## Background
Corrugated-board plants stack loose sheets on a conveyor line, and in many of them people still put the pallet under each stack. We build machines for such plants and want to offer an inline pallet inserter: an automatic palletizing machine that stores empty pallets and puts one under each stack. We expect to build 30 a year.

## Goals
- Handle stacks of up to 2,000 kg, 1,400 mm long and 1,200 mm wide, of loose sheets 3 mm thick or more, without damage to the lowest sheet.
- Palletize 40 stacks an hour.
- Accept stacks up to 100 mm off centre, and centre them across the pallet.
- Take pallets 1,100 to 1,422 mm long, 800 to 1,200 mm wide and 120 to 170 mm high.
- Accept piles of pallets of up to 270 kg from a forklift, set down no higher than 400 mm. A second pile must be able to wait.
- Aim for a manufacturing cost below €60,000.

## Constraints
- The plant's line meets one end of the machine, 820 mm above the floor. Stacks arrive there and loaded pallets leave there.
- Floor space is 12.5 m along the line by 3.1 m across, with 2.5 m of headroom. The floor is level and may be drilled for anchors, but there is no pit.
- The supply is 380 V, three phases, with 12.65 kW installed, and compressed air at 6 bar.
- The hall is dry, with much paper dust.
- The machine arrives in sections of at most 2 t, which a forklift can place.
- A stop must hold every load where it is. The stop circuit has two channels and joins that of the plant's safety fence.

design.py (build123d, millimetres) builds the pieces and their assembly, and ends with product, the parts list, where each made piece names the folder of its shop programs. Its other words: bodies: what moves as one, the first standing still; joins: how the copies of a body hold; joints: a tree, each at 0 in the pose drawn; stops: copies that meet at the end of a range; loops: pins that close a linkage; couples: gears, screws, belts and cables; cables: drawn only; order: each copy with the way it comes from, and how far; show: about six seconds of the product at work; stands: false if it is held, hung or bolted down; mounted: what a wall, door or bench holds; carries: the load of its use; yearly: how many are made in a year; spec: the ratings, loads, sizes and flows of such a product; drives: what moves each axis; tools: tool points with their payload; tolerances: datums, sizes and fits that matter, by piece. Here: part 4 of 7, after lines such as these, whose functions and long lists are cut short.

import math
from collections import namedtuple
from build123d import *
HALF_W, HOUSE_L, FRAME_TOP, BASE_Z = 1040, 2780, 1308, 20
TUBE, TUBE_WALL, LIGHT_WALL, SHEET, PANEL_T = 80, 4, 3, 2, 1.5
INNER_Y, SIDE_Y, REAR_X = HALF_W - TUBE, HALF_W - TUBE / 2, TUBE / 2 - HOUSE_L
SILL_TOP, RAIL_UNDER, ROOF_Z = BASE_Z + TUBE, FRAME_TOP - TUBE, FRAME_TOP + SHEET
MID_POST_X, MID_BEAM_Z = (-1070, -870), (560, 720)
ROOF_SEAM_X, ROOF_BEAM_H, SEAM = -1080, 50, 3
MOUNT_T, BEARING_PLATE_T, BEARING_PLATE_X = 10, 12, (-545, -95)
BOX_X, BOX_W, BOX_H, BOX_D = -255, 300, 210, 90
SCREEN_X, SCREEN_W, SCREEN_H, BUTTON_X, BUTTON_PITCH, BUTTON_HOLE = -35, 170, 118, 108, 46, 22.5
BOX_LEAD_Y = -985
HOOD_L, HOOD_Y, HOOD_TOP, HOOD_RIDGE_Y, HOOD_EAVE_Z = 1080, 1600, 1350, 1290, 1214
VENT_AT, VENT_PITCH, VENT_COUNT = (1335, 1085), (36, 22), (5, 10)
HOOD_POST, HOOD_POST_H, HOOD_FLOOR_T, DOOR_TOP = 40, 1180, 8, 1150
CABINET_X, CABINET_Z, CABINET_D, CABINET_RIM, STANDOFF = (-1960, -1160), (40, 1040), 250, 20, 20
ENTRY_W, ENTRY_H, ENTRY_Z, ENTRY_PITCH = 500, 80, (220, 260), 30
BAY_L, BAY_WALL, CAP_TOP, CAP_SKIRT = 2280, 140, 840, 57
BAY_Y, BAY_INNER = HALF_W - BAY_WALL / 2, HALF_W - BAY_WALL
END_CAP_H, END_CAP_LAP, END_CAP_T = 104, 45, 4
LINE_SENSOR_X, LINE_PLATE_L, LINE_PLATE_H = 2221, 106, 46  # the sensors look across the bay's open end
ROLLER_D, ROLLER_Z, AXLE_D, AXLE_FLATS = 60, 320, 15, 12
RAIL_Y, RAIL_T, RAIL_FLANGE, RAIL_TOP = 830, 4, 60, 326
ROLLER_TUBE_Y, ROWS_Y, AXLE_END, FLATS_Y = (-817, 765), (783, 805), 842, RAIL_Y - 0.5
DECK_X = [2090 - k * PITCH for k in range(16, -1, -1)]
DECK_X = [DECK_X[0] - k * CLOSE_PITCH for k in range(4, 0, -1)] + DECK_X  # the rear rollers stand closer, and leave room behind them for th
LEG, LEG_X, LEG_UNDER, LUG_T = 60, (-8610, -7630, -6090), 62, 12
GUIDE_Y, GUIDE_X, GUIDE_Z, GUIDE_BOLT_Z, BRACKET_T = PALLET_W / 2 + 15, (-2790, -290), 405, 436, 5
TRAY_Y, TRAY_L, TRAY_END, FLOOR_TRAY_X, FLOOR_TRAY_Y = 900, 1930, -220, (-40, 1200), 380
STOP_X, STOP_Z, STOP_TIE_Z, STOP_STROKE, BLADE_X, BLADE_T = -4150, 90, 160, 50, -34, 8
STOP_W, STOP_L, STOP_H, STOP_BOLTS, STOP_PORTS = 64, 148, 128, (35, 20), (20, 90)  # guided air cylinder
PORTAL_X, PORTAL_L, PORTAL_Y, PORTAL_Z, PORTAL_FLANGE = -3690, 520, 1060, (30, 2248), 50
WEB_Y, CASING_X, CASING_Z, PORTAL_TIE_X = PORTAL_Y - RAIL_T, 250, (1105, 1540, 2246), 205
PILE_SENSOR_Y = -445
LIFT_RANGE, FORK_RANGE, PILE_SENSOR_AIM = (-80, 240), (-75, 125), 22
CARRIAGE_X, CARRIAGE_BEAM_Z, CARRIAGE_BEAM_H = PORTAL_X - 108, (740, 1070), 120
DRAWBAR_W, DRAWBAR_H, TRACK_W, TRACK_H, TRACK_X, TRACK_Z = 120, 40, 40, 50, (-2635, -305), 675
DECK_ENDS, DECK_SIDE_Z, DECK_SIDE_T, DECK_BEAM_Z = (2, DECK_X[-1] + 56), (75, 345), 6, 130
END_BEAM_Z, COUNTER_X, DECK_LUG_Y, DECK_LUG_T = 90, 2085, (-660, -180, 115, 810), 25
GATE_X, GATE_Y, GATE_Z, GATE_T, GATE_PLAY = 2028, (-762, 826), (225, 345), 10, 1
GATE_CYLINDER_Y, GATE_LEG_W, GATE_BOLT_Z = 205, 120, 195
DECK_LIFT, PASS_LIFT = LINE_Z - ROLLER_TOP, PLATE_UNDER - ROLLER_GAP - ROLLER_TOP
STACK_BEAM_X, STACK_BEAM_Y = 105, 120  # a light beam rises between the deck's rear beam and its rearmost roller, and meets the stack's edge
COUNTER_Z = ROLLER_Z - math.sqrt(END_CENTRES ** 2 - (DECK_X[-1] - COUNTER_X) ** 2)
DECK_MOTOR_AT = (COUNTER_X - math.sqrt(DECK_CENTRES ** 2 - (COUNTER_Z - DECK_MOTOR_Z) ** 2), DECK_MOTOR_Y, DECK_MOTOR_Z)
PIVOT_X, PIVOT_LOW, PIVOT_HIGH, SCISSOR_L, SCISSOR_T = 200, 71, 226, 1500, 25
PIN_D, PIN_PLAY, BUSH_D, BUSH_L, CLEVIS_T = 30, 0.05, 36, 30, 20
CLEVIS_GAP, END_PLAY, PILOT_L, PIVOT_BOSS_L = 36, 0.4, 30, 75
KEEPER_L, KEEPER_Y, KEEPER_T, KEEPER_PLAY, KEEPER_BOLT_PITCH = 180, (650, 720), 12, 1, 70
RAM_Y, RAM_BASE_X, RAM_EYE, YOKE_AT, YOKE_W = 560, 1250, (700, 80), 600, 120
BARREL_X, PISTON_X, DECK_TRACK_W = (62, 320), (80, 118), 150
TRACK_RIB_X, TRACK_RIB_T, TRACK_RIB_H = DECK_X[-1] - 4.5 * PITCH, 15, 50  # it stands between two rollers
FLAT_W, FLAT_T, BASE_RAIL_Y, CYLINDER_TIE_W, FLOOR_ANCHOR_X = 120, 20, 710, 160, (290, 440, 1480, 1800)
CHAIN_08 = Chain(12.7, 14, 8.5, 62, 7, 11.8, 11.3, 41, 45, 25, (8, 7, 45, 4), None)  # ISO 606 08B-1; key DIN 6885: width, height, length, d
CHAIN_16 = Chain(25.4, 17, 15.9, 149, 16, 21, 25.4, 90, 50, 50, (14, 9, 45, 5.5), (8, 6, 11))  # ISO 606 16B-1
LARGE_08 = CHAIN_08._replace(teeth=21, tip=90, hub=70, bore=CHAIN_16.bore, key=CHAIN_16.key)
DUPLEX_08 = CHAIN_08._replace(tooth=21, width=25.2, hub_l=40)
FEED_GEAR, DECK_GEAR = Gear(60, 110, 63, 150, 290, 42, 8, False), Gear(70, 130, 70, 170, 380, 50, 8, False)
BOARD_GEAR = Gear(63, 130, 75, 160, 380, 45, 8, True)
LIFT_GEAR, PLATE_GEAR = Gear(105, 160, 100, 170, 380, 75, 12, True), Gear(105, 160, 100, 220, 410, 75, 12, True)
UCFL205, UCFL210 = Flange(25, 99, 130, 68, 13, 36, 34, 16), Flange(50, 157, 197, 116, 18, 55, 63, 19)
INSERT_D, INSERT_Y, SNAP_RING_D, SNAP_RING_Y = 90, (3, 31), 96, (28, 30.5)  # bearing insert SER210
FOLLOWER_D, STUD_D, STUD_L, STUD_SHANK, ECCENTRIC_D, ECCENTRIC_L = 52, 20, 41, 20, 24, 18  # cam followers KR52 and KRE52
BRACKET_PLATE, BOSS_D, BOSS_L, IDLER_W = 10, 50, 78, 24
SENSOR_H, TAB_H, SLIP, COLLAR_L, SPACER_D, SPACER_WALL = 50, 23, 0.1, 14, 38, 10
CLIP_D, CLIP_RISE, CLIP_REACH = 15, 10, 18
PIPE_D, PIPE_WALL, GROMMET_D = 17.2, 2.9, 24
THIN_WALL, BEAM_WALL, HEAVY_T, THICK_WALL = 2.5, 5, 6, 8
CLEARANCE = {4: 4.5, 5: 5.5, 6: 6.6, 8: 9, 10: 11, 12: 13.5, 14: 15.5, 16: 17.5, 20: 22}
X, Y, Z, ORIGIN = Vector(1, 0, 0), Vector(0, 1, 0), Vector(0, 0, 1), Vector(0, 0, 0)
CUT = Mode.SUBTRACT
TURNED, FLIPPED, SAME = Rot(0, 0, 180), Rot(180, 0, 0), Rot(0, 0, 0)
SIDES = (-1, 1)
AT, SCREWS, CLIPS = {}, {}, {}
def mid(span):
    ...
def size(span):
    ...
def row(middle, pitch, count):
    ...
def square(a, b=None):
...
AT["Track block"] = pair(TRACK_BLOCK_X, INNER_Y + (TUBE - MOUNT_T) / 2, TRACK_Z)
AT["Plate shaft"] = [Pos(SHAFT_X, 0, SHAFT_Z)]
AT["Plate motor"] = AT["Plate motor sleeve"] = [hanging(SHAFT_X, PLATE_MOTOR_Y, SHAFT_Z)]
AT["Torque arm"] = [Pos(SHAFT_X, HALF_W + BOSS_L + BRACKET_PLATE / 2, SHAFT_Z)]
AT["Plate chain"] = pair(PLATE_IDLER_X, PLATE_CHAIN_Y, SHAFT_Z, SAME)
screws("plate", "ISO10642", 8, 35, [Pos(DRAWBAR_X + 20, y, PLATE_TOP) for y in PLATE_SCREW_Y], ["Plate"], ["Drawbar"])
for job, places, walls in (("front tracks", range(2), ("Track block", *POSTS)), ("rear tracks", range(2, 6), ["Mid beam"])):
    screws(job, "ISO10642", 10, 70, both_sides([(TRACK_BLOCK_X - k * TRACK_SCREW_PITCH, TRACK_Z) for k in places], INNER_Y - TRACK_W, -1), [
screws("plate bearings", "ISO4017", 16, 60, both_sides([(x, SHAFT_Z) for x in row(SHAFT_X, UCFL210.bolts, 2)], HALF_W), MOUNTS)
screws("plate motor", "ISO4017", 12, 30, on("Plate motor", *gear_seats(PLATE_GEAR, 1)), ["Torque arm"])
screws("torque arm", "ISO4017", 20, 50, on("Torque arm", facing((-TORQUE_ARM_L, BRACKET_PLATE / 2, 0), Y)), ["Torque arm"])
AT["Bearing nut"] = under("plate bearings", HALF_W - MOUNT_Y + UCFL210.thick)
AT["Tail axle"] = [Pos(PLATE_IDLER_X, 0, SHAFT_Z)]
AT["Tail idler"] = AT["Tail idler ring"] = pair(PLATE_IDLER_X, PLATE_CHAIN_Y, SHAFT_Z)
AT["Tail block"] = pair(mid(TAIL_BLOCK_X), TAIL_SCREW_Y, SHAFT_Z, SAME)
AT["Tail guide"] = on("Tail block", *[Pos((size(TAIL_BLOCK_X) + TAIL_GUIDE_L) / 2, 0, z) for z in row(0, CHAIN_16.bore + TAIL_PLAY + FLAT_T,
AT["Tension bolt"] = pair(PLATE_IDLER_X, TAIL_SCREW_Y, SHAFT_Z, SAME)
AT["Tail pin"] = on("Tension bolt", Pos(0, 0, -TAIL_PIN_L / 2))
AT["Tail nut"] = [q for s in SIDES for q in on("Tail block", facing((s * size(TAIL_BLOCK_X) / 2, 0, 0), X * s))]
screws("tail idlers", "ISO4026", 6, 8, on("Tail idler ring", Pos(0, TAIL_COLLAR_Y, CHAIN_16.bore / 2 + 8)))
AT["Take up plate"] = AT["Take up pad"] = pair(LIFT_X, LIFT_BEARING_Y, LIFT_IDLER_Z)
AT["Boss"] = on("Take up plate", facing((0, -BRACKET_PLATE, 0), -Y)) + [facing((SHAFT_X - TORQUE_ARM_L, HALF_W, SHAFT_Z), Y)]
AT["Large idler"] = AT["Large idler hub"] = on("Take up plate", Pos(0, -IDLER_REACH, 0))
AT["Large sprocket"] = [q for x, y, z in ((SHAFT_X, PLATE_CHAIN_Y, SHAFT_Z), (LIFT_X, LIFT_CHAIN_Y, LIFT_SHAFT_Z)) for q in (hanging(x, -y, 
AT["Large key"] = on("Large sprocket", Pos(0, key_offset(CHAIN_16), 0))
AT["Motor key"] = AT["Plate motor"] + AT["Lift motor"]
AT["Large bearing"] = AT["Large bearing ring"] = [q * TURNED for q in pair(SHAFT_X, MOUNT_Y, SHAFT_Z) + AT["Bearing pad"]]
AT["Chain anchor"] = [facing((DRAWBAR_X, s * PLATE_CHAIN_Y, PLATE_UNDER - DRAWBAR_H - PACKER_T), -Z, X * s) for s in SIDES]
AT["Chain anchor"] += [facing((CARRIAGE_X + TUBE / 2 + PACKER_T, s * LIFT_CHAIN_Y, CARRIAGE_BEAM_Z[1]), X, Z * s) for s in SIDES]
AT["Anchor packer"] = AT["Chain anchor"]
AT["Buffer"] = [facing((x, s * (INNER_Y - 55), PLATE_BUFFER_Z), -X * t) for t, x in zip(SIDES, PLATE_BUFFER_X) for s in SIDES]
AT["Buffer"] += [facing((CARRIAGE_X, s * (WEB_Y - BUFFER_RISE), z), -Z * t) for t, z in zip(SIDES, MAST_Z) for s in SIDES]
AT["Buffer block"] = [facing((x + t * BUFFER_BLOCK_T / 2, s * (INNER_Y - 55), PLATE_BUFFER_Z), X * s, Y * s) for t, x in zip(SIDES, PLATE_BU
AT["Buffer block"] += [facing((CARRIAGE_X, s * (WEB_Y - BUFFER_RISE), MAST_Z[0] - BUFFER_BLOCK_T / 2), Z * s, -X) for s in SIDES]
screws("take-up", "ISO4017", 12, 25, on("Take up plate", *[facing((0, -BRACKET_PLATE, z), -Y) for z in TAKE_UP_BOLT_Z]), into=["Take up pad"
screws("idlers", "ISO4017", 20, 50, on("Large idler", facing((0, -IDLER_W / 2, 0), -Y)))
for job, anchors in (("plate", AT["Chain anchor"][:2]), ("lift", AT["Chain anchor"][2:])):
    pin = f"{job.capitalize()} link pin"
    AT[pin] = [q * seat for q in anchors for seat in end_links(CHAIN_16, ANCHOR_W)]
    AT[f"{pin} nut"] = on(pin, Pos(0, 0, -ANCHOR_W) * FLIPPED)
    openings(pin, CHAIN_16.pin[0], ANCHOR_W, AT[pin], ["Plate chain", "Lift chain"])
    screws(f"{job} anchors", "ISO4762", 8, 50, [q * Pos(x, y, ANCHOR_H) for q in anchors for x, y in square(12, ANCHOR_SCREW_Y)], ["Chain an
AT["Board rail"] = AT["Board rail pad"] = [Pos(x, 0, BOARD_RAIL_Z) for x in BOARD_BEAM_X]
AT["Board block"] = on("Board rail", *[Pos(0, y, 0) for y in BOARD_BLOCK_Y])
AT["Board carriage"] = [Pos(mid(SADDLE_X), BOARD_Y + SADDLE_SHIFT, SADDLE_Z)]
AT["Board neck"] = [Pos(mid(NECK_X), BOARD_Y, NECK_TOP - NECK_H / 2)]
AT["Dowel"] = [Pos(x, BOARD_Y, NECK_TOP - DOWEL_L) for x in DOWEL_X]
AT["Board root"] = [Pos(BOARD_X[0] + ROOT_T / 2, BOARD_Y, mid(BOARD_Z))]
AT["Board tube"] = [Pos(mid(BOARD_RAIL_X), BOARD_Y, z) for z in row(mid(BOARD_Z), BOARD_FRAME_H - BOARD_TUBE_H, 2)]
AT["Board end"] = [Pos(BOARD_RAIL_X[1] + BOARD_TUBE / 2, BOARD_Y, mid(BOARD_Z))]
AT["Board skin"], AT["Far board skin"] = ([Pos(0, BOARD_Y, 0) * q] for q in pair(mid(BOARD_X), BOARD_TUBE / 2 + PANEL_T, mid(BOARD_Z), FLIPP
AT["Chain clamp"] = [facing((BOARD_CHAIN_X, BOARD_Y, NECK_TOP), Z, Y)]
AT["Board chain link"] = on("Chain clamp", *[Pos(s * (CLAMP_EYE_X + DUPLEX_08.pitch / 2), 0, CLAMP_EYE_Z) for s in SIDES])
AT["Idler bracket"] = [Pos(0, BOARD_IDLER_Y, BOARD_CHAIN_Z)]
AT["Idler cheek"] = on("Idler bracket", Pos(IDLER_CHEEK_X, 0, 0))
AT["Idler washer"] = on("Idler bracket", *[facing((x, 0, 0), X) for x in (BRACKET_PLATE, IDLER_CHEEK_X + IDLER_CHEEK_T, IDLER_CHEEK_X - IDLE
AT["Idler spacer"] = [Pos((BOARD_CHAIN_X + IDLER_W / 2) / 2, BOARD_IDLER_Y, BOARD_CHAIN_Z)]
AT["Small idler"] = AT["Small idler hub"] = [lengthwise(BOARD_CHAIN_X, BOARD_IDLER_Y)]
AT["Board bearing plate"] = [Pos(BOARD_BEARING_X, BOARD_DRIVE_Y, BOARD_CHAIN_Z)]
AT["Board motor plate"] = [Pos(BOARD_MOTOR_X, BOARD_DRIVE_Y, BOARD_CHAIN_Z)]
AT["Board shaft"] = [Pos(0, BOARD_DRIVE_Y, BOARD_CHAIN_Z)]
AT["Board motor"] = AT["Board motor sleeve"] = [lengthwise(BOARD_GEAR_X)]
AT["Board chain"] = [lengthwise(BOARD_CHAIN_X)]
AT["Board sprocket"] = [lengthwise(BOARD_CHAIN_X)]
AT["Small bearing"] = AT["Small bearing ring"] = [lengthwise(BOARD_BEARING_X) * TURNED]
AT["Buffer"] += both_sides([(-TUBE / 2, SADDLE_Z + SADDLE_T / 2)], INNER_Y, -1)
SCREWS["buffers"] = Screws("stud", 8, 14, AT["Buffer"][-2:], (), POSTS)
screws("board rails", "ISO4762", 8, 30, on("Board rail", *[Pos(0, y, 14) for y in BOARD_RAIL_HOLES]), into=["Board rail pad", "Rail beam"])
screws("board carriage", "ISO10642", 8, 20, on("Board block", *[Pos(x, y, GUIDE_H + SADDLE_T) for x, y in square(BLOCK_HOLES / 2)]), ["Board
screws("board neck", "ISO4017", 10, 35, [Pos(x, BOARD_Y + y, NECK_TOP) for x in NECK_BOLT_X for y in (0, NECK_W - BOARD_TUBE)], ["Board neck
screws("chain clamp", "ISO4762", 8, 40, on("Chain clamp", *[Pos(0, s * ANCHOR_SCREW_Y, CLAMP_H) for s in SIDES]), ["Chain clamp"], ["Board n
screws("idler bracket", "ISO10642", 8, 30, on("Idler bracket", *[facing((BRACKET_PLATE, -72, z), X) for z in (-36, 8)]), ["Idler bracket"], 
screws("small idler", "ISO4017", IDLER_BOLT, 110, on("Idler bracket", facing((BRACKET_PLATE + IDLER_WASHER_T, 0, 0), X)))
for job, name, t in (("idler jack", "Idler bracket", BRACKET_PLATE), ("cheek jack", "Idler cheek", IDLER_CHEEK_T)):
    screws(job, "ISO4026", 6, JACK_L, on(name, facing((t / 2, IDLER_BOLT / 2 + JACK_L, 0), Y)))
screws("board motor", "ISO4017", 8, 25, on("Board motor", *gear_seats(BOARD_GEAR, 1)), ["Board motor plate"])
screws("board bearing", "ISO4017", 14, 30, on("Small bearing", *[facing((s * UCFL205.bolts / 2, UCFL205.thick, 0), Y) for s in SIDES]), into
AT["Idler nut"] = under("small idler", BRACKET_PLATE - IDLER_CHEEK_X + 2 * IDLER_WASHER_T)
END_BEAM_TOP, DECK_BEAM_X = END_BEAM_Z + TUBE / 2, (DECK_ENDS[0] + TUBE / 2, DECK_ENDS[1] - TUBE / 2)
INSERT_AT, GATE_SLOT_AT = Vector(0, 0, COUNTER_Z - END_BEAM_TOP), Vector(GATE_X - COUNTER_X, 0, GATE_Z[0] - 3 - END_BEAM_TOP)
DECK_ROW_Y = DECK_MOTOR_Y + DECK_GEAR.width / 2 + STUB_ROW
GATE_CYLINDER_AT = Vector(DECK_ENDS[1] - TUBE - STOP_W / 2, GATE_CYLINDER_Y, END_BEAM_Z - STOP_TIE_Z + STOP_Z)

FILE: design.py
# The motor drives one countershaft, which runs right across the deck in four lugs and drives the last roller
MOTOR_WHEEL, COUNTER_WHEEL, END_WHEEL = (DECK_MOTOR_AT[0], DECK_ROW_Y, DECK_MOTOR_AT[2]), (COUNTER_X, DECK_ROW_Y, COUNTER_Z), (COUNTER_X, -ROWS_Y[1], COUNTER_Z)
AT["Deck side"], AT["Far deck side"] = ([q] for q in pair(mid(DECK_ENDS), RAIL_Y, ROLLER_Z))
AT["Deck beam"], AT["Deck end beam"] = ([Pos(x, 0, z)] for x, z in zip(DECK_BEAM_X, (DECK_BEAM_Z, END_BEAM_Z)))
AT["Deck lug"] = [Pos(COUNTER_X, y, END_BEAM_TOP) for y in DECK_LUG_Y]
AT["Bearing insert"] = AT["Insert ring"] = on("Deck lug", Pos(INSERT_AT + Y * (SNAP_RING_Y[0] - DECK_LUG_T / 2)) * TURNED)
AT["Countershaft"] = [Pos(COUNTER_X, 0, COUNTER_Z)]
AT["Deck motor"] = [Pos(DECK_MOTOR_AT) * TURNED]
AT["Deck motor shaft"] = [Pos(DECK_MOTOR_AT)]
AT["Deck motor plate"] = on("Deck motor shaft", *[Pos(0, s * (DECK_GEAR.width + BRACKET_PLATE) / 2, 0) for s in SIDES])
AT["Deck motor chain"] = [between(MOTOR_WHEEL, COUNTER_WHEEL)]
AT["Deck end chain"] = [between(END_WHEEL, (DECK_X[-1], -ROWS_Y[1], ROLLER_Z))]
AT["Small sprocket"] = [Pos(MOTOR_WHEEL) * TURNED]
AT["Counter sprocket"] = [Pos(COUNTER_WHEEL), Pos(END_WHEEL)]
AT["Large key"] += on("Counter sprocket", Pos(0, key_offset(LARGE_08), 0))
AT["Small key"] = [q for name in ("Small sprocket", "Twin sprocket") for q in on(name, Pos(0, key_offset(CHAIN_08), 0))]
AT["Small key"] += on("Board sprocket", Pos(0, key_offset(DUPLEX_08), 0)) + AT["Board motor"]
screws("deck motor", "ISO4017", 8, 25, on("Deck motor", *gear_seats(DECK_GEAR, -1), *gear_seats(DECK_GEAR, 1)))
screws("deck lugs", "ISO4017", 10, 100, [facing((x, y, END_BEAM_TOP - TUBE), -Z) for y in DECK_LUG_Y for x in row(DECK_BEAM_X[1], 44, 2)], into=["Deck lug"])
LUG_SLEEVES = ", ".join(added("Crush sleeve", SCREWS["deck lugs"].seats))
openings("lug sleeves", 16, TUBE, SCREWS["deck lugs"].seats, ["Deck end beam"])

# A gate rises between the last two rollers and holds the stack while the plate runs in under it
AT["Stop cylinder"] = AT["Stop piston"] = [*AT["Stop piston"], Pos(GATE_CYLINDER_AT) * TURNED]
AT["Gate angle"] = [Pos(GATE_CYLINDER_AT + Z * STOP_H)]
AT["Gate"] = [Pos(GATE_X, 0, GATE_Z[0])]
screws("gate cylinder", "ISO4017", 8, 90, [facing((GATE_CYLINDER_AT.X - STOP_W / 2, GATE_CYLINDER_Y + y, END_BEAM_Z + z), -X) for y, z in square(*STOP_BOLTS)], into=["Deck end beam"], grip=STOP_W)
screws("gate angle", "ISO4017", 8, 20, on("Gate angle", *[Pos(-x, y, BRACKET_T) for x, y, _ in STOP_HOLES]), ["Gate angle"])
screws("gate", "ISO4017", 8, 16, [facing((GATE_X - GATE_T / 2 - BRACKET_T, y, GATE_BOLT_Z), -X) for y in row(GATE_CYLINDER_Y, 80, 2)], ["Gate angle"], ["Gate"])

# Each hub, hollow output and bearing's inner ring is locked to its shaft by a set screw
HUBS = {"Large sprocket": CHAIN_16, "Small sprocket": CHAIN_08, "Twin sprocket": CHAIN_08, "Counter sprocket": LARGE_08, "Board sprocket": DUPLEX_08}
RINGS = {"Large bearing ring": UCFL210, "Small bearing ring": UCFL205, "Insert ring": UCFL210}
for hub, chain in HUBS.items():
    screws(hub, "ISO4026", 6, 8, on(hub, facing((chain.bore / 2 + 8, chain.hub_l - chain.tooth / 2 - 9, 0), X)))
for ring, unit in RINGS.items():
    screws(ring, "ISO4026", 6, 8, on(ring, Pos(0, unit.high - 6, unit.bore / 2 + 8)))
for sleeve, gear, chain in (("Lift motor sleeve", LIFT_GEAR, CHAIN_16), ("Plate motor sleeve", PLATE_GEAR, CHAIN_16), ("Board motor sleeve", BOARD_GEAR, CHAIN_08)):
    screws(sleeve, "ISO4026", 6, 8, on(sleeve, facing((0, collar_y(gear), -chain.bore / 2 - 8), -Z)))


# ---------------------------------------------------------------- Scissor lift

def scissor_angle(lift):
    return math.degrees(math.asin((PIVOT_HIGH - PIVOT_LOW + lift) / SCISSOR_L))


def ram_line(lift):
    """From the cylinder's foot to the eye of its rod."""
    eye = Pos(PIVOT_X, 0, PIVOT_LOW) * Rot(0, -scissor_angle(lift), 0) * Pos(RAM_EYE[0], 0, RAM_EYE[1])
    return eye.position - Vector(RAM_BASE_X, 0, PIVOT_LOW)


INNER_ARMS = Pos(PIVOT_X, 0, PIVOT_LOW) * Rot(0, -scissor_angle(0), 0)
OUTER_ARMS = Pos(PIVOT_X, 0, PIVOT_HIGH) * Rot(0, scissor_angle(0), 0)
OUTER_ARM_Y = RAIL_Y - PIVOT_BOSS_L - CLEVIS_GAP / 2
INNER_ARM_Y = OUTER_ARM_Y - (CLEVIS_GAP + SCISSOR_T) / 2
RAM_L, RAM_STROKE = ram_line(0).length, ram_line(DECK_LIFT).length - ram_line(0).length
ROLL_X = round(PIVOT_X + SCISSOR_L * mid([math.cos(math.radians(scissor_angle(lift))) for lift in (0, DECK_LIFT)]))
BASE_RAIL_X = (BAY_WALL / 2 + FLAT_W / 2, BAY_L - 10)
INNER_EYES, OUTER_EYES = ([(0, 38), (SCISSOR_L / 2, waist), (SCISSOR_L, 24)] for waist in (70, 55))
BASE_LUG_W, STAY_T = 104, 15
RIB_X, RIB_Y = (PIVOT_X + BASE_LUG_W / 2, ROLL_X + KEEPER_L / 2 + 10), BASE_RAIL_Y - (FLAT_W - TRACK_W) / 2
ROLLER_PAD_Y, KEEPER_WEB_Z = (RIB_Y + TRACK_W / 2, 725), (FLAT_T + TRACK_H, PIVOT_LOW + FOLLOWER_D / 2 + KEEPER_PLAY)
CLEVIS_W, PIN_HEAD, PIN_HEAD_D, PIN_THREAD_L = CLEVIS_GAP + 2 * CLEVIS_T, 8, 44, 24
SHANK_L, THRUST_T = CLEVIS_GAP + PILOT_L, (CLEVIS_GAP - BUSH_L - END_PLAY) / 2
PIN_L, CLIP_GROOVE, CLIP_T, SHIM_T, PIN_FLATS = CLEVIS_W + 7, 28.6, 1.5, 1, 36
CLIP_AT, PIN_RELIEF = (CLEVIS_W + SHIM_T + 0.4, CLEVIS_W + SHIM_T + 0.5 + CLIP_T), (16, 5)


def make_base_rail():
    with BuildPart() as p:
        block(size(BASE_RAIL_X), FLAT_W, FLAT_T)
        rod(CLEARANCE[16], Z, FLAT_T, *[(x - mid(BASE_RAIL_X), 35, 0) for x in FLOOR_ANCHOR_X], mode=CUT)  # M16 floor anchors take the uplift: 13 kN at the pivot, 7.3 kN at the keeper
    return p.part


def make_base_rib():
    """Stiffens the rail against the cylinder's thrust, from the floor pivot to the keeper."""
    with BuildPart() as p:
        block(size(RIB_X), TRACK_W, TRACK_H)
    return p.part


def make_base_tie():
    with BuildPart() as p:
        block(FLAT_W, 2 * BAY_INNER, FLAT_T)
        screw_holes(p, "Base tie")
    return p.part


def make_cylinder_tie():
    with BuildPart() as p:
        block(CYLINDER_TIE_W, 2 * BASE_RAIL_Y - FLAT_W, FLAT_T)
        screw_holes(p, "Cylinder tie")
    return p.part


def make_floor_tray():
    return cable_tray("Floor tray", size(FLOOR_TRAY_X))


def make_base_lug():
    with BuildPart() as p:
        block(BASE_LUG_W, CLEVIS_T, (FLAT_T - PIVOT_LOW, 38))
        fillet(p.edges().filter_by(Axis.Y).group_by(Axis.Z)[-1], 25)
        bore(PIN_D, Y, CLEVIS_T)
    return p.part


def make_roller_pad():
    with BuildPart() as p:
        block(160, size(ROLLER_PAD_Y), PIVOT_LOW - FOLLOWER_D / 2 - FLAT_T)
    return p.part


def make_keeper_web():
    with BuildPart() as p:
        block(KEEPER_L, 30, size(KEEPER_WEB_Z))
        screw_holes(p, "Keeper web")
    return p.part


def make_roller_keeper():
    """With the pad it makes a channel: the cylinders lift the inner arms, and a load at the deck's rear pulls the outer arms' feet up."""
    with BuildPart() as p:
        block(KEEPER_L, size(KEEPER_Y), (0, KEEPER_T))
        fillet(p.edges().filter_by(Axis.Z), 6)
        screw_holes(p, "Roller keeper")
    return p.part


def deck_rest(beam_z):
    with BuildPart() as p:
        block(TRACK_W, TRACK_H, (FLAT_T, beam_z - TUBE / 2))
    return p.part


def make_deck_rest():
    return deck_rest(DECK_BEAM_Z)


def make_front_deck_rest():
    return deck_rest(END_BEAM_Z)


def make_deck_track():
    with BuildPart() as p:
        block(DECK_TRACK_W, 2 * RAIL_Y, FLAT_T)
        screw_holes(p, "Deck track")
    return p.part


def make_track_rib():
    """The scissors' rollers bear inboard of the deck's sides; it keeps the track from bowing, and ends short of the chains."""
    with BuildPart() as p:
        block(TRACK_RIB_T, 2 * ROLLER_TUBE_Y[1], (0, TRACK_RIB_H))
    return p.part


def make_pivot_boss():
    """The shoulder pin's shank stands in its H7 bore, so that the thread behind takes neither shear nor bending."""
    with BuildPart() as p:
        rod(BOSS_D, Z, (0, PIVOT_BOSS_L))
        rod(PIN_D, Z, (PIVOT_BOSS_L - PILOT_L, PIVOT_BOSS_L), mode=CUT)
        chamfer(p.edges().group_by(Axis.Z)[-1], 0.5)
        Hole(10)
    return p.part


def make_pivot_stay():
    """Carries the free end of the deck's pivot boss from the rear beam."""
    x, z = DECK_ENDS[0] + TUBE - PIVOT_X, DECK_BEAM_Z + TUBE / 2 - PIVOT_HIGH
    with BuildPart() as p:
        plate([(x - 76, z), (x, z), (x, z - 76), (x + 28, z - 76), (42, -32), (42, 42), (-40, 42), (x - 76, z + 20)], STAY_T, Plane.XZ)
        rod(BOSS_D + 0.3, Y, STAY_T, mode=CUT)
    return p.part


def make_inner_scissor_arm():
    with BuildPart() as p:
        link(INNER_EYES, SCISSOR_T, Plane.XZ)
        bore(BUSH_D, Y, SCISSOR_T)
        rod(BOSS_D + 0.3, Y, SCISSOR_T, (SCISSOR_L / 2, 0, 0), mode=CUT)
        bore(STUD_D, Y, SCISSOR_T, (SCISSOR_L, 0, 0), 0.5)
        screw_holes(p, "Inner scissor arm")
    return p.part


def make_outer_scissor_arm():
    with BuildPart() as p:
        link(OUTER_EYES, SCISSOR_T, Plane.XZ)
        for x in (0, SCISSOR_L / 2):
            bore(BUSH_D, Y, SCISSOR_T, (x, 0, 0))
        bore(STUD_D, Y, SCISSOR_T, (SCISSOR_L, 0, 0), 0.5)
    return p.part


def make_scissor_yoke():
    with BuildPart() as p:
        box_tube("Y", YOKE_W, 2 * INNER_ARM_Y - SCISSOR_T, TUBE, THICK_WALL)
    return p.part


def make_scissor_tie():
    with BuildPart() as p:
        box_tube("Y", LEG, 2 * OUTER_ARM_Y - SCISSOR_T, LEG)
    return p.part


def make_ram_lug():
    front, top = YOKE_AT + YOKE_W / 2 - RAM_EYE[0], TUBE / 2 - RAM_EYE[1]
    with BuildPart() as p:
        plate([(front - 105, top), (front, top), (front, top - 70), (front + 20, top - 70), (38, -15), (38, 20), (20, 38), (-20, 38), (front - 105, top + 15)], CLEVIS_T, Plane.XZ)
        bore(PIN_D, Y, CLEVIS_T)
    return p.part

def make_bush():
    with BuildPart() as p:
        rod(BUSH_D + 0.06, Y, BUSH_L)
        bore(PIN_D, Y, BUSH_L, lead=0.5)
    return p.part


def make_clevis_pin():
    with BuildPart() as p:
        rod(PIN_D - PIN_PLAY, Z, (0, PIN_L))
        chamfer(p.edges().sort_by(Axis.Z)[-1], 1)
        rod(PIN_HEAD_D, Z, (-PIN_HEAD, 0))
        rod(PIN_D, Z, CLIP_AT, mode=CUT)  # DIN 471 groove
        rod(CLIP_GROOVE, Z, CLIP_AT)
    return p.part


def make_shoulder_pin():
    """Of quenched and tempered bar; it is drawn onto the floor of the boss's bore with 150 N m."""
    with BuildPart() as p:
        rod(PIN_D - PIN_PLAY, Z, (0, SHANK_L))
        chamfer(p.edges().sort_by(Axis.Z)[-1], 0.5)
        rod(PIN_RELIEF[0], Z, (SHANK_L, SHANK_L + PIN_RELIEF[1]))
        rod(20, Z, (SHANK_L + PIN_RELIEF[1], SHANK_L + PIN_THREAD_L))
        chamfer(p.edges().sort_by(Axis.Z)[-1], 1.5)
        rod(PIN_HEAD_D, Z, (-PIN_HEAD, 0))
        for s in SIDES:
            block(PIN_HEAD_D, (s * PIN_FLATS / 2, s * PIN_HEAD_D), (-PIN_HEAD, 0), CUT)
    return p.part


def make_circlip():
    with BuildPart() as p:
        rod(37, Z, (0, CLIP_T))
        Hole(CLIP_GROOVE / 2)
        block((0, 20), 5, (0, CLIP_T), CUT)
    return p.part


def make_lift_cylinder():
    with BuildPart() as p:
        rod(85, X, BARREL_X)
        rod(64, Y, BUSH_L - 1)
        block((0, 62), BUSH_L - 1, 50)
        for x in (80, 300):
            block((x - 16, x + 16), (-58, 58), 30)  # port bosses with the hose-burst valve
        bore(PIN_D, Y, BUSH_L - 1)
        rod(70, X, (PISTON_X[0], PISTON_X[1] + RAM_STROKE), mode=CUT)
        rod(40 + SLIP, X, (PISTON_X[1], BARREL_X[1]), mode=CUT)
    return p.part


def make_lift_ram():
    with BuildPart() as p:
        rod(70 - SLIP, X, PISTON_X)
        rod(40, X, (PISTON_X[1], RAM_L - 65))
        block((RAM_L - 65, RAM_L), BUSH_L - 1, 44)
        rod(64, Y, BUSH_L - 1, (RAM_L, 0, 0))
        bore(PIN_D, Y, BUSH_L - 1, (RAM_L, 0, 0))
    return p.part


CHEEKS = [Pos(0, s * (CLEVIS_GAP + CLEVIS_T) / 2, 0) for s in SIDES]
FLOOR_PIVOTS = pair(PIVOT_X, INNER_ARM_Y, PIVOT_LOW) + pair(RAM_BASE_X, RAM_Y, PIVOT_LOW)
RAM_PIVOTS = [INNER_ARMS * Pos(RAM_EYE[0], s * RAM_Y, RAM_EYE[1]) for s in SIDES]

AT["Base rail"] = pair(mid(BASE_RAIL_X), BASE_RAIL_Y, FLAT_T / 2, FLIPPED)
AT["Base rib"] = pair(mid(RIB_X), RIB_Y, FLAT_T + TRACK_H / 2)
AT["Base tie"] = [Pos(BAY_WALL / 2, 0, FLAT_T / 2)]
AT["Cylinder tie"] = [Pos(RAM_BASE_X, 0, FLAT_T / 2)]
AT["Base lug"] = [q * cheek for q in FLOOR_PIVOTS for cheek in CHEEKS]
AT["Roller pad"] = pair(ROLL_X, mid(ROLLER_PAD_Y), (PIVOT_LOW - FOLLOWER_D / 2 + FLAT_T) / 2)
AT["Keeper web"] = pair(ROLL_X, RIB_Y, mid(KEEPER_WEB_Z))
AT["Roller keeper"] = pair(ROLL_X, mid(KEEPER_Y), KEEPER_WEB_Z[1])
AT["Deck rest"], AT["Front deck rest"] = (pair(x, BASE_RAIL_Y, 0) for x in DECK_BEAM_X)
AT["Deck track"] = [Pos(ROLL_X, 0, PIVOT_HIGH + (FOLLOWER_D + FLAT_T) / 2)]
AT["Track rib"] = on("Deck track", Pos(TRACK_RIB_X - ROLL_X, 0, FLAT_T / 2))
AT["Pivot boss"] = [INNER_ARMS * q for q in both_sides([(SCISSOR_L / 2, 0)], INNER_ARM_Y + SCISSOR_T / 2 - PIVOT_BOSS_L)] + both_sides([(PIVOT_X, PIVOT_HIGH)], RAIL_Y, -1)
AT["Pivot stay"] = pair(PIVOT_X, RAIL_Y - PIVOT_BOSS_L + STAY_T, PIVOT_HIGH, SAME)
AT["Inner scissor arm"] = [INNER_ARMS * Pos(0, s * INNER_ARM_Y, 0) for s in SIDES]
AT["Outer scissor arm"] = [OUTER_ARMS * Pos(0, s * OUTER_ARM_Y, 0) for s in SIDES]
AT["Scissor yoke"] = [INNER_ARMS * Pos(YOKE_AT, 0, 0)]
AT["Scissor tie"] = [OUTER_ARMS * Pos(130, 0, 0)]
AT["Ram lug"] = [q * cheek for q in RAM_PIVOTS for cheek in CHEEKS]
AT["Bush"] = AT["Inner scissor arm"] + on("Outer scissor arm", SAME, Pos(SCISSOR_L / 2, 0, 0))
AT["Scissor roller"] = [INNER_ARMS * q for q in both_sides([(SCISSOR_L, 0)], INNER_ARM_Y + SCISSOR_T / 2)]
AT["Scissor roller"] += [OUTER_ARMS * q for q in both_sides([(SCISSOR_L, 0)], OUTER_ARM_Y - SCISSOR_T / 2, -1)]
AT["Scissor roller nut"] = on("Scissor roller", Pos(0, 0, -SCISSOR_T) * FLIPPED)
AT["Shoulder pin"] = on("Pivot boss", Pos(0, 0, PIVOT_BOSS_L + CLEVIS_GAP) * FLIPPED)
AT["Pivot shim"] = on("Shoulder pin", SAME, Pos(0, 0, CLEVIS_GAP - THRUST_T))
AT["Clevis pin"] = [q * facing((0, -CLEVIS_W / 2, 0), Y) for q in FLOOR_PIVOTS + [RAM_PIVOTS[0] * TURNED, RAM_PIVOTS[1]]]
AT["Clevis shim"] = on("Clevis pin", Pos(0, 0, CLEVIS_T), Pos(0, 0, CLEVIS_T + CLEVIS_GAP - THRUST_T))
AT["Shim"] = on("Clevis pin", Pos(0, 0, CLEVIS_W))
AT["Circlip"] = on("Clevis pin", Pos(0, 0, mid(CLIP_AT) - CLIP_T / 2))
AT["Lift cylinder"] = AT["Lift ram"] = [between(foot, foot + ram_line(0)) for foot in (Vector(RAM_BASE_X, s * RAM_Y, PIVOT_LOW) for s in SIDES)]
screws("keepers", "ISO4017", 12, 35, on("Keeper web", *[Pos(x, 0, size(KEEPER_WEB_Z) / 2 + KEEPER_T) for x in row(0, KEEPER_BOLT_PITCH, 3)]), ["Roller keeper"], ["Keeper web"])

# The deck motor's lead follows the far inner arm, with a slack bow at each end, and then lies in a tray with the two hoses
DECK_CLIPS = [Vector(ROLL_X, y, PIVOT_HIGH + FOLLOWER_D / 2 - CLIP_RISE) for y in (150, 420)]
ARM_CLIPS = [INNER_ARMS * facing((x, INNER_ARM_Y - SCISSOR_T / 2 - CLIP_RISE, CLIP_REACH), -Y, -Z) for x in (1300, 950, 360)]
HOSE_CLIP = Vector(RAM_BASE_X + 30, 0, FLAT_T + CLIP_RISE)
AT["Floor tray"] = [Pos(mid(FLOOR_TRAY_X), FLOOR_TRAY_Y, FLAT_T)]
screws("floor tray", "ISO7380", 6, 20, [Pos(x, FLOOR_TRAY_Y, FLAT_T + PANEL_T) for x in (BAY_WALL / 2, FLOOR_TRAY_X[1] - 15)], ["Floor tray"], ["Base tie", "Cylinder tie"])
clips("deck clips", [facing(q, -Z, X) for q in DECK_CLIPS], ["Deck track"], thin=False)
clips("arm clips", ARM_CLIPS, ["Inner scissor arm"], thin=False)
clips("hose clip", [Pos(HOSE_CLIP)], ["Cylinder tie"], thin=False)


# ---------------------------------------------------------------- Touch panel

def make_panel_box():
    with BuildPart() as p:
        tray(BOX_W, BOX_H, BOX_D, PANEL_T)
        block((-SCREEN_X - 90, 90 - SCREEN_X), 10, 126, CUT)
        rod(BUTTON_HOLE, Y, 10, *[(-BUTTON_X, 0, z) for z in BUTTON_Z], mode=CUT)
        rod(BUTTON_HOLE, Z, (0, BOX_H), (0, -BOX_D / 2, 0), mode=CUT)
        rod(GROMMET_D, Z, (-BOX_H, 0), (0, -HALF_W - BOX_LEAD_Y, 0), mode=CUT)
        screw_holes(p, "Panel box")
    return p.part


def make_panel_lid():
    a = BOX_W / 2 - PANEL_T
    with BuildPart() as p:
        folded([(a, -24), (a, 0), (-a, 0), (-a, -24)], SHEET, BOX_H - 4, Plane.XY)
        screw_holes(p, "Panel lid")
    return p.part


def make_grommet():
    with BuildPart() as p:
        rod(GROMMET_D + 0.06, Z, (-TUBE - 8, 0))
        rod(GROMMET_D + 8, Z, (0, 3))
        Hole(GROMMET_D / 2 - 2)
    return p.part


def make_touch_panel():
    with BuildPart() as p:
        block(212, 158, (0, 9))
        fillet(p.edges().filter_by(Axis.Z), 6)
        block(178, 124, (-32, 0))
        block(SCREEN_W + 3, SCREEN_H + 3, (8, 9), CUT)
        rod(4, Z, (0, 7.5), *SCREEN_HOLES, mode=CUT)
    return p.part


def make_screen():
    with BuildPart() as p:
        block(SCREEN_W, SCREEN_H, (8, 9))
    return p.part


def make_button(head, height):
    with BuildPart() as p:
        rod(29, Z, (0, height - 8))
        rod(head, Z, (height - 10, height))
        fillet(p.edges().sort_by(Axis.Z)[-1], 3)
        rod(22, Z, (-14, 0))
        block(15, 15, (-40, -14))
    return p.part


def make_signal_tower():
    with BuildPart() as p:
        with BuildSketch(Plane.XZ):
            Polygon((0, -12), (11, -12), (11, 0), (26, 0), (26, 22), (10, 34), (10, 84), (22, 95), (22, 220), (18, 225), (0, 225), align=None)
            with Locations(*[(22, z) for z in row(160, 36, 3)]):
                Rectangle(2, 2, mode=CUT)
        revolve(axis=Axis.Z)
    return p.part


BOX_Z, BUTTON_Z, SCREEN_HOLES = FRAME_TOP + BOX_H / 2, row(0, -BUTTON_PITCH, 4), square(98, 71)
BUTTONS = [facing((BOX_X + BUTTON_X, -HALF_W, BOX_Z + z), -Y, X) for z in BUTTON_Z]
AT["Panel box"] = [Pos(BOX_X, -HALF_W, BOX_Z) * TURNED]
AT["Grommet"] = [Pos(BOX_X, BOX_LEAD_Y, FRAME_TOP + PANEL_T)]
AT["Panel lid"] = [Pos(BOX_X, BOX_D - HALF_W, BOX_Z)]
AT["Touch panel"] = AT["Screen"] = [facing((BOX_X + SCREEN_X, -HALF_W, BOX_Z), -Y, X)]
AT["Green button"], AT["Emergency stop"], AT["Red button"] = BUTTONS[::2], BUTTONS[1:2], BUTTONS[3:]
AT["Signal tower"] = [Pos(BOX_X, BOX_D / 2 - HALF_W, FRAME_TOP + BOX_H)]
AT["Button nut"] = [q * Pos(0, 0, -PANEL_T) * FLIPPED for q in BUTTONS + AT["Signal tower"]]
screws("touch panel", "ISO7380", 4, 8, on("Touch panel", *[Pos(x, y, -PANEL_T) * FLIPPED for x, y in SCREEN_HOLES]), ["Panel box"])
screws("panel box", "ISO4017", 8, 25, [Pos(x, BOX_LEAD_Y, FRAME_TOP + PANEL_T) for x in BOX_BOLT_X], ["Panel box"], ["Top rail"], PANEL_T)
screws("panel lid", "ISO7380", 4, 12, on("Panel lid", *[facing((s * BOX_W / 2, -15, z), X * s) for s, z in square(1, 70)]), ["Panel box"], ["Panel lid"], PANEL_T)

# Each side of the dispenser has a stop button of its own
PORTAL_STOPS = [q for side in ("Portal side", "Far portal side") for q in on(side, facing(PORTAL_BUTTON, X, Z))]
AT["Emergency stop"] += PORTAL_STOPS
AT["Button nut"] += [q * Pos(0, 0, -RAIL_T) * FLIPPED for q in PORTAL_STOPS]


# ---------------------------------------------------------------- Hood, control cabinet and field devices

HOOD_X, HOOD_INSIDE = -HOOD_L / 2, HOOD_L - 2 * SHEET
HOOD_D, HOOD_RIDGE = HOOD_Y - HALF_W, HOOD_RIDGE_Y - HALF_W
HOOD_OUTLINE = [(0, 0), (HOOD_D, 0), (HOOD_D, HOOD_EAVE_Z), (HOOD_RIDGE, HOOD_TOP), (0, HOOD_TOP)]
HOOD_POST_X = row(HOOD_X, HOOD_INSIDE - HOOD_POST, 2)
FAN_AT, FAN_HOLE, LUG_RING_T, LUG_BARREL = (400, 500), 120, 1.2, 22
GEAR_Y, GEAR_PLATE_Z = HALF_W + STANDOFF + RAIL_T, (320, 1010)
STANDOFFS = [(x, 0, mid(GEAR_PLATE_Z) + z) for x, z in square(350, 325)]
CABINET_FITTINGS = {"Filter fan": (FAN_HOLE, 125, 200), "Fence socket": (BUTTON_HOLE, 180, 440), "Isolator": (40, 125, 800), "Emergency stop": (BUTTON_HOLE, 125, 980)}  # hole, y, z
MOTOR_HOLES, SIGNAL_HOLES = ([Vector(x, 0, z) for x in row(0, ENTRY_PITCH * wide, count)] for z, wide, count in zip(ENTRY_Z, (2, 1), (8, 14)))
HINGE_Z, OUTLET_AT = row(mid(CABINET_Z), 760, 2), (250, CABINET_D + CABINET_RIM, 900)


def make_hood_front():
    with BuildPart() as p:
        plate(HOOD_OUTLINE, SHEET, Plane.YZ, 4)
        with BuildSketch(Plane.YZ):
            with Locations((VENT_AT[0] - HALF_W, VENT_AT[1])), GridLocations(*VENT_PITCH, *VENT_COUNT):
                SlotOverall(24, 6)
        extrude(amount=SHEET, both=True, mode=CUT)
    return p.part


def make_hood_back():
    with BuildPart() as p:
        plate(HOOD_OUTLINE, SHEET, Plane.YZ, 4)
        rod(FAN_HOLE, X, SHEET, (0, *FAN_AT), mode=CUT)
        screw_holes(p, "Hood back")
    return p.part


def make_hood_top():
    with BuildPart() as p:
        folded([(HOOD_D, DOOR_TOP), *HOOD_OUTLINE[2:], (0, FRAME_TOP - 10)], SHEET, HOOD_INSIDE, Plane.YZ)
    return p.part


def make_hood_floor():
    with BuildPart() as p:
        block(HOOD_INSIDE, (0, HOOD_D), (0, HOOD_FLOOR_T))
        screw_holes(p, "Hood floor")
    return p.part


def make_hood_post():
    with BuildPart() as p:
        box_tube("Z", 2 * HOOD_POST, HOOD_POST, HOOD_POST_H, THIN_WALL)
        screw_holes(p, "Hood post")
    return p.part


def make_door_post():
    with BuildPart() as p:
        box_tube("Z", HOOD_POST, HOOD_POST, HOOD_POST_H, THIN_WALL)
        screw_holes(p, "Door post")
    return p.part


def make_hood_door():
    with BuildPart() as p:
        block(HOOD_INSIDE - 2 * SEAM, (-SHEET, 0), (HOOD_FLOOR_T + SEAM, DOOR_TOP - SEAM))
        fillet(p.edges().filter_by(Axis.Y), 4)
        screw_holes(p, "Hood door")
    return p.part


def inset(span, by):
    return span[0] + by, span[1] - by


def make_cabinet():
    w = size(CABINET_X)
    with BuildPart() as p:
        block(w, (0, CABINET_D), CABINET_Z)
        block(w - 2 * PANEL_T, (PANEL_T, CABINET_D - PANEL_T), inset(CABINET_Z, PANEL_T), CUT)
        block(w - 2 * CABINET_RIM, (PANEL_T, CABINET_D), inset(CABINET_Z, CABINET_RIM), CUT)
        block(ENTRY_W, (0, PANEL_T), tuple(row(mid(ENTRY_Z), ENTRY_H, 2)), CUT)
        for d, y, z in CABINET_FITTINGS.values():
            rod(d, X, (0, PANEL_T), (-w / 2, y, z), mode=CUT)
        rod(16, Y, (0, STANDOFF), *STANDOFFS)
        rod(6, Y, (PANEL_T, STANDOFF), *STANDOFFS, mode=CUT)
        rod(14, Z, (-30, 0), *[(w / 2 + 4, CABINET_D + 4, z) for z in HINGE_Z])  # hinges
        screw_holes(p, "Cabinet")
    return p.part


def make_cabinet_door():
    w, front = size(CABINET_X), CABINET_D + CABINET_RIM
    with BuildPart() as p:
        block(w - 8, (CABINET_D, front), inset(CABINET_Z, 4))
        block(w - 8 - 2 * SHEET, (CABINET_D, front - SHEET), inset(CABINET_Z, 4 + SHEET), CUT)
        for z in HINGE_Z:
            block((w / 2 - 5, w / 2 + 11), (CABINET_D + 1, CABINET_D + 12), (z, z + 30))
        rod(30, Y, (front, front + 6), (50 - w / 2, 0, mid(CABINET_Z)))
        rod(14, Y, (front + 1, front + 6), (50 - w / 2, 0, mid(CABINET_Z)), mode=CUT)  # for the key
        rod(FAN_HOLE, Y, (-SHEET, 0), OUTLET_AT, mode=CUT)
        screw_holes(p, "Cabinet door")
    return p.part


def make_cable_entry():
    with BuildPart() as p:
        for more, span in ((0.06, (-10, PANEL_T)), (16, (PANEL_T, PANEL_T + 4))):
            block(ENTRY_W + more, span, tuple(row(mid(ENTRY_Z), ENTRY_H + more, 2)))
        rod(12, Y, 30, *MOTOR_HOLES, mode=CUT)
        rod(8, Y, 30, *SIGNAL_HOLES, mode=CUT)
    return p.part


def make_gear_plate():
    with BuildPart() as p:
        block(size(CABINET_X) - 3 * CABINET_RIM, (-RAIL_T, 0), size(GEAR_PLATE_Z))
        screw_holes(p, "Gear plate")
    return p.part


def make_service_plate():
    with BuildPart() as p:
        folded([(-90, 25), (-90, 0), (90, 0), (90, 25)], LIGHT_WALL, 260, Plane.XY)
        screw_holes(p, "Service plate")
    return p.part


def make_power_pack():
    with BuildPart() as p:
        block(220, 220, (8, 300))  # tank
        fillet(p.edges().filter_by(Axis.Z), 20)
        block(290, 200, (0, 8))
        block(150, 150, (300, 360))  # manifold with relief, check and lowering valves
        rod(40, X, (75, 140), (0, 35, 330))
        rod(28, X, (75, 125), (0, -35, 330))  # pressure switch
        rod(175, Z, (360, 680))  # motor
        chamfer(p.edges().sort_by(Axis.Z)[-1], 15)
        block((70, 130), 90, (450, 550))
        screw_holes(p, "Power pack")
    return p.part


def make_filter(depth):
    """A louvred filter; behind it, so deep, lies the fan or only the mat."""
    with BuildPart() as p:
        block(150, 150, (0, 20))
        rod(FAN_HOLE - 4, Z, (-depth, 0))
        block(18, 186, (0, 3))
        with Locations((0, 0, 20)), GridLocations(0, 16, 1, 8):
            Box(126, 8, 12, mode=CUT)
        screw_holes(p, "Filter fan")
    return p.part


def make_isolator():
    with BuildPart() as p:
        block(90, 130, (0, 70))
        fillet(p.edges().filter_by(Axis.Z), 8)
        block(18, 166, (0, 3))
        rod(64, Z, (70, 78))
        block(14, 66, (78, 100))
        rod(28, -Y, (60, 95), (22, 0, 35))  # gland of the mains lead
        screw_holes(p, "Isolator")
    return p.part


def make_fence_socket():
    with BuildPart() as p:
        rod(29, Z, (0, 4))
        rod(22, Z, (-24, 20))
        rod(17, Z, (6, 20), mode=CUT)
        block((7, 10), 3, (6, 20))  # key
    return p.part


def make_air_unit():
    with BuildPart() as p:
        block(50, (-15, 35), (0, 56))
        block(18, 186, (0, 3))
        rod(40, Y, (-70, -15), (0, 0, 30))  # filter bowl
        rod(34, Y, (35, 70), (0, 0, 30))  # regulator knob
        rod(40, Z, (56, 70), (0, 10, 0))  # gauge
        block((-45, -25), (0, 30), (10, 50))  # coil of the dump valve
        screw_holes(p, "Air unit")
    return p.part


def make_earth_lug():
    with BuildPart() as p:
        rod(13, Z, (0, LUG_RING_T))
        block((0, 12), 7, (0, LUG_RING_T))
        block((10, LUG_BARREL), 7, (0, 7))
        Hole(3.2)
    return p.part


AT["Hood front"] = [Pos(-SHEET / 2, HALF_W, 0)]
AT["Hood back"] = [Pos(SHEET / 2 - HOOD_L, HALF_W, 0)]
AT["Hood top"] = AT["Hood floor"] = [Pos(HOOD_X, HALF_W, 0)]
AT["Hood post"] = [Pos(x, HALF_W + HOOD_POST / 2, HOOD_FLOOR_T + HOOD_POST_H / 2) for x in row(HOOD_X, HOOD_INSIDE - 2 * HOOD_POST, 2)]
AT["Door post"] = [Pos(x, HOOD_Y - SHEET - HOOD_POST / 2, HOOD_FLOOR_T + HOOD_POST_H / 2) for x in HOOD_POST_X]
AT["Hood door"] = [Pos(HOOD_X, HOOD_Y, 0)]
AT["Power pack"] = [Pos(-830, 1400, HOOD_FLOOR_T)]
AT["Filter fan"] = [facing((-HOOD_L, HALF_W + FAN_AT[0], FAN_AT[1]), -X, -Y)]
screws("hood", "ISO4762", 8, 25, [facing((x, HALF_W + THIN_WALL, z), Y) for x in HOOD_POST_X for z in HOOD_SCREW_Z], ["Hood post"], POSTS, THIN_WALL)
openings("hood keys", 16, THIN_WALL, [seat * Pos(0, 0, HOOD_POST - THIN_WALL) for seat in SCREWS["hood"].seats], ["Hood post"])
screws("door", "ISO7380", 6, 20, [facing((x, HOOD_Y, z), Y) for x in HOOD_POST_X for z in DOOR_SCREW_Z], ["Hood door"], ["Door post"], SHEET)
screws("power pack", "ISO4017", 8, 16, on("Power pack", *[Pos(x, y, 8) for x, y in square(130, 80)]), ["Power pack"], ["Hood floor"])

# The control gear has a closed cabinet on the far side, apart from the oil and the motor under the hood
AT["Cabinet"] = AT["Cabinet door"] = AT["Cable entry"] = [Pos(mid(CABINET_X), HALF_W, 0)]
AT["Gear plate"] = [Pos(mid(CABINET_X), GEAR_Y, mid(GEAR_PLATE_Z))]
AT["Outlet filter"] = on("Cabinet", facing(OUTLET_AT, Y, -X))
for fitting, (_, y, z) in CABINET_FITTINGS.items():
    added(fitting, [facing((CABINET_X[0], HALF_W + y, z), -X, -Y)])
AT["Button nut"] += [AT[fitting][-1] * Pos(0, 0, -PANEL_T) * FLIPPED for fitting in ("Emergency stop", "Fence socket")]
for job, z, beam in (("cabinet foot", SILL_TOP - 20, "Sill"), ("cabinet top", MID_BEAM_Z[1] - 30, "Mid beam")):
    screws(job, "ISO4017", 8, 25, on("Cabinet", *[facing((x, PANEL_T, z), Y) for x in row(0, 700, 2)]), ["Cabinet"], [beam], PANEL_T)
screws("gear plate", "ISO7380", 6, 20, on("Cabinet", *[facing((x, STANDOFF + RAIL_T, z), Y) for x, _, z in STANDOFFS]), ["Gear plate"])

# Frame, hood, its door and the cabinet each have an earth stud on bare metal
EARTHED = [(facing((-830, HALF_W - MOUNT_T, 560), -Y, Z), MOUNT_T), (facing((-HOOD_L, 1200, 640), -X, Z), SHEET), (facing((-990, HOOD_Y, 640), Y, Z), SHEET),
           (facing((CABINET_X[0], 1100, 340), -X, Z), PANEL_T)]
screws("earth", "ISO7380", 6, 20, [seat for seat, _ in EARTHED], ["Drive panel", "Hood back", "Hood door", "Cabinet"])
AT["Earth lug"] = [seat * Pos(0, 0, -t) * FLIPPED for seat, t in EARTHED]
AT["Earth nut"] = on("Earth lug", Pos(0, 0, LUG_RING_T))

# Control gear: width, height, depth and ways
DEVICES = {"Inverter": (80, 180, 150, 6), "Terminal block": (240, 60, 60, 24), "Breaker block": (144, 90, 75, 8), "Contactor": (45, 90, 90, 3),
           "Power supply": (60, 90, 110, 4), "Safety relay": (45, 90, 110, 4), "PLC": (200, 90, 80, 18), "Sensor hub": (60, 150, 30, 4), "Valve bank": (60, 150, 60, 3),
           "Pile sensor": (40, 130, 55, 1), "Plate inverter": (100, 180, 150, 6), "Branch breakers": (378, 90, 75, 21), "Motor protector": (45, 90, 95, 3),
           "Deck sensor": (40, 60, 30, 1), "Stack sensor": (40, 60, 30, 1), "Line sensor": (40, 60, 30, 1)}
INVERTER_X, TERMINAL_ROW_Z, POWER_ROW_Z, BRANCH_ROW_Z, CONTROL_ROW_Z = [*row(-1620, 100, 6), -1260], 390, 600, 800, 940
CONTROLS = [("Terminal block", (-1650, -1400), TERMINAL_ROW_Z), ("Inverter", INVERTER_X[:6], POWER_ROW_Z), ("Plate inverter", INVERTER_X[6:], POWER_ROW_Z),
            ("Breaker block", [-1800], CONTROL_ROW_Z), ("Contactor", row(-1650, 60, 2), CONTROL_ROW_Z), ("Safety relay", [-1555], CONTROL_ROW_Z),
            ("Power supply", [-1485], CONTROL_ROW_Z), ("PLC", [-1335], CONTROL_ROW_Z),
            ("Branch breakers", [-1690], BRANCH_ROW_Z), ("Motor protector", [-1420], BRANCH_ROW_Z), ("Contactor", [-1350], BRANCH_ROW_Z)]
CONTROL_GEAR = list(dict.fromkeys(device for device, *_ in CONTROLS))


def make_pile_sensor():
    """Its lens looks along -X at the pile's front; as the carriage rises it finds the boards and openings of the pallets."""
    w, _, d, _ = DEVICES["Pile sensor"]
    with BuildPart() as p:
        add(make_device(*DEVICES["Pile sensor"]))
        rod(28, -X, (0, w / 2 + 12), (0, 0, d - 22))
        rod(22, -X, (w / 2 + 9, w / 2 + 12), (0, 0, d - 22), mode=CUT)
    return p.part


for device, xs, z in CONTROLS:
    added(device, [facing((x, GEAR_Y, z), Y, -X) for x in xs])
AT["Service plate"] = [Pos(PORTAL_X + 110, WEB_Y - 25, 420)]
AT["Air unit"] = on("Service plate", facing((42, 0, 0), -Y, X))
AT["Sensor hub"] = on("Service plate", facing((-42, 0, 0), -Y, X)) + [facing((mid(MID_POST_X), INNER_Y, 440), -Y, X)]
AT["Valve bank"] = [Pos(CARRIAGE_X, 0, CARRIAGE_BEAM_Z[1] + CARRIAGE_BEAM_H / 2), Pos(STOP_X + STOP_W / 2 + TUBE / 2, 400, STOP_TIE_Z + TUBE / 2)]
AT["Valve bank"] += [facing((MID_POST_X[0] + 35, INNER_Y, 440), -Y, X)]
AT["Pile sensor"] = [Pos(CARRIAGE_X, PILE_SENSOR_Y, CARRIAGE_BEAM_Z[0] - CARRIAGE_BEAM_H / 2) * Rot(0, 0, -PILE_SENSOR_AIM) * FLIPPED]
AT["Deck sensor"] = [Pos(DECK_BEAM_X[0], 230, FLAT_T)]  # it measures up to the deck's rear beam
AT["Stack sensor"] = [Pos(STACK_BEAM_X, STACK_BEAM_Y, FLAT_T)]
AT["Line sensor plate"] = pair(LINE_SENSOR_X, BAY_INNER + 50, CAP_TOP + END_CAP_T)
AT["Line sensor"] = on("Line sensor plate", facing((0, 0, 25), -Y, Z))  # they measure from both sides how far a stack is off centre
screws("line sensors", "ISO4762", 5, 10, device_seats("Line sensor", DEVICES["Line sensor"][1]), into=["Line sensor plate"])
for name in ("Deck sensor", "Stack sensor"):
    screws(name.lower(), "ISO4762", 5, 16, device_seats(name, DEVICES[name][1]), into=["Base tie"])
screws("pile sensor", "ISO4762", 5, 10, device_seats("Pile sensor", DEVICES["Pile sensor"][1]), into=["Lower carriage beam"])
screws("fork valves", "ISO4762", 5, 10, device_seats("Valve bank", 150)[:2], into=["Upper carriage beam"])
screws("stop valve", "ISO4762", 5, 16, device_seats("Valve bank", 150)[2:4], into=["Stop tie"], grip=3)
screws("control gear", "ISO4762", 5, 10, [q for name in CONTROL_GEAR for q in device_seats(name, DEVICES[name][1])], into=["Gear plate"])
for job, seats, wall in (("hood fan", device_seats("Filter fan", 150)[:2], SHEET), ("cabinet fittings", device_seats("Filter fan", 150)[2:] + device_seats("Isolator", 130), PANEL_T),
                         ("outlet filter", device_seats("Outlet filter", 150), SHEET)):
    screws(job, "ISO4762", 5, 12, seats, ["Filter fan", "Isolator", "Hood back", "Cabinet", "Cabinet door"])
    added("Fitting nut", under(job, 3 + wall))
screws("service gear", "ISO4762", 5, 16, device_seats("Air unit", 150) + device_seats("Sensor hub", 150)[:2], ["Air unit"], ["Service plate"], 3)
screws("housing hub", "ISO4762", 5, 16, device_seats("Sensor hub", 150)[2:] + device_seats("Valve bank", 150)[4:], into=["Far mid post"], grip=3)


# ---------------------------------------------------------------- Sensors

def sensor_angle(height):
    with BuildPart() as p:
        folded([(-12, 0), (28, 0), (28, height + 18)], LIGHT_WALL, 36, Plane.XZ)
        rod(18, X, (0, 30), (0, 0, height), mode=CUT)
    return p.part


def make_sensor_bracket():
    return sensor_angle(SENSOR_H)


def make_sensor_tab():
    """Low enough for the fork arms to come down over it."""
    return sensor_angle(TAB_H)
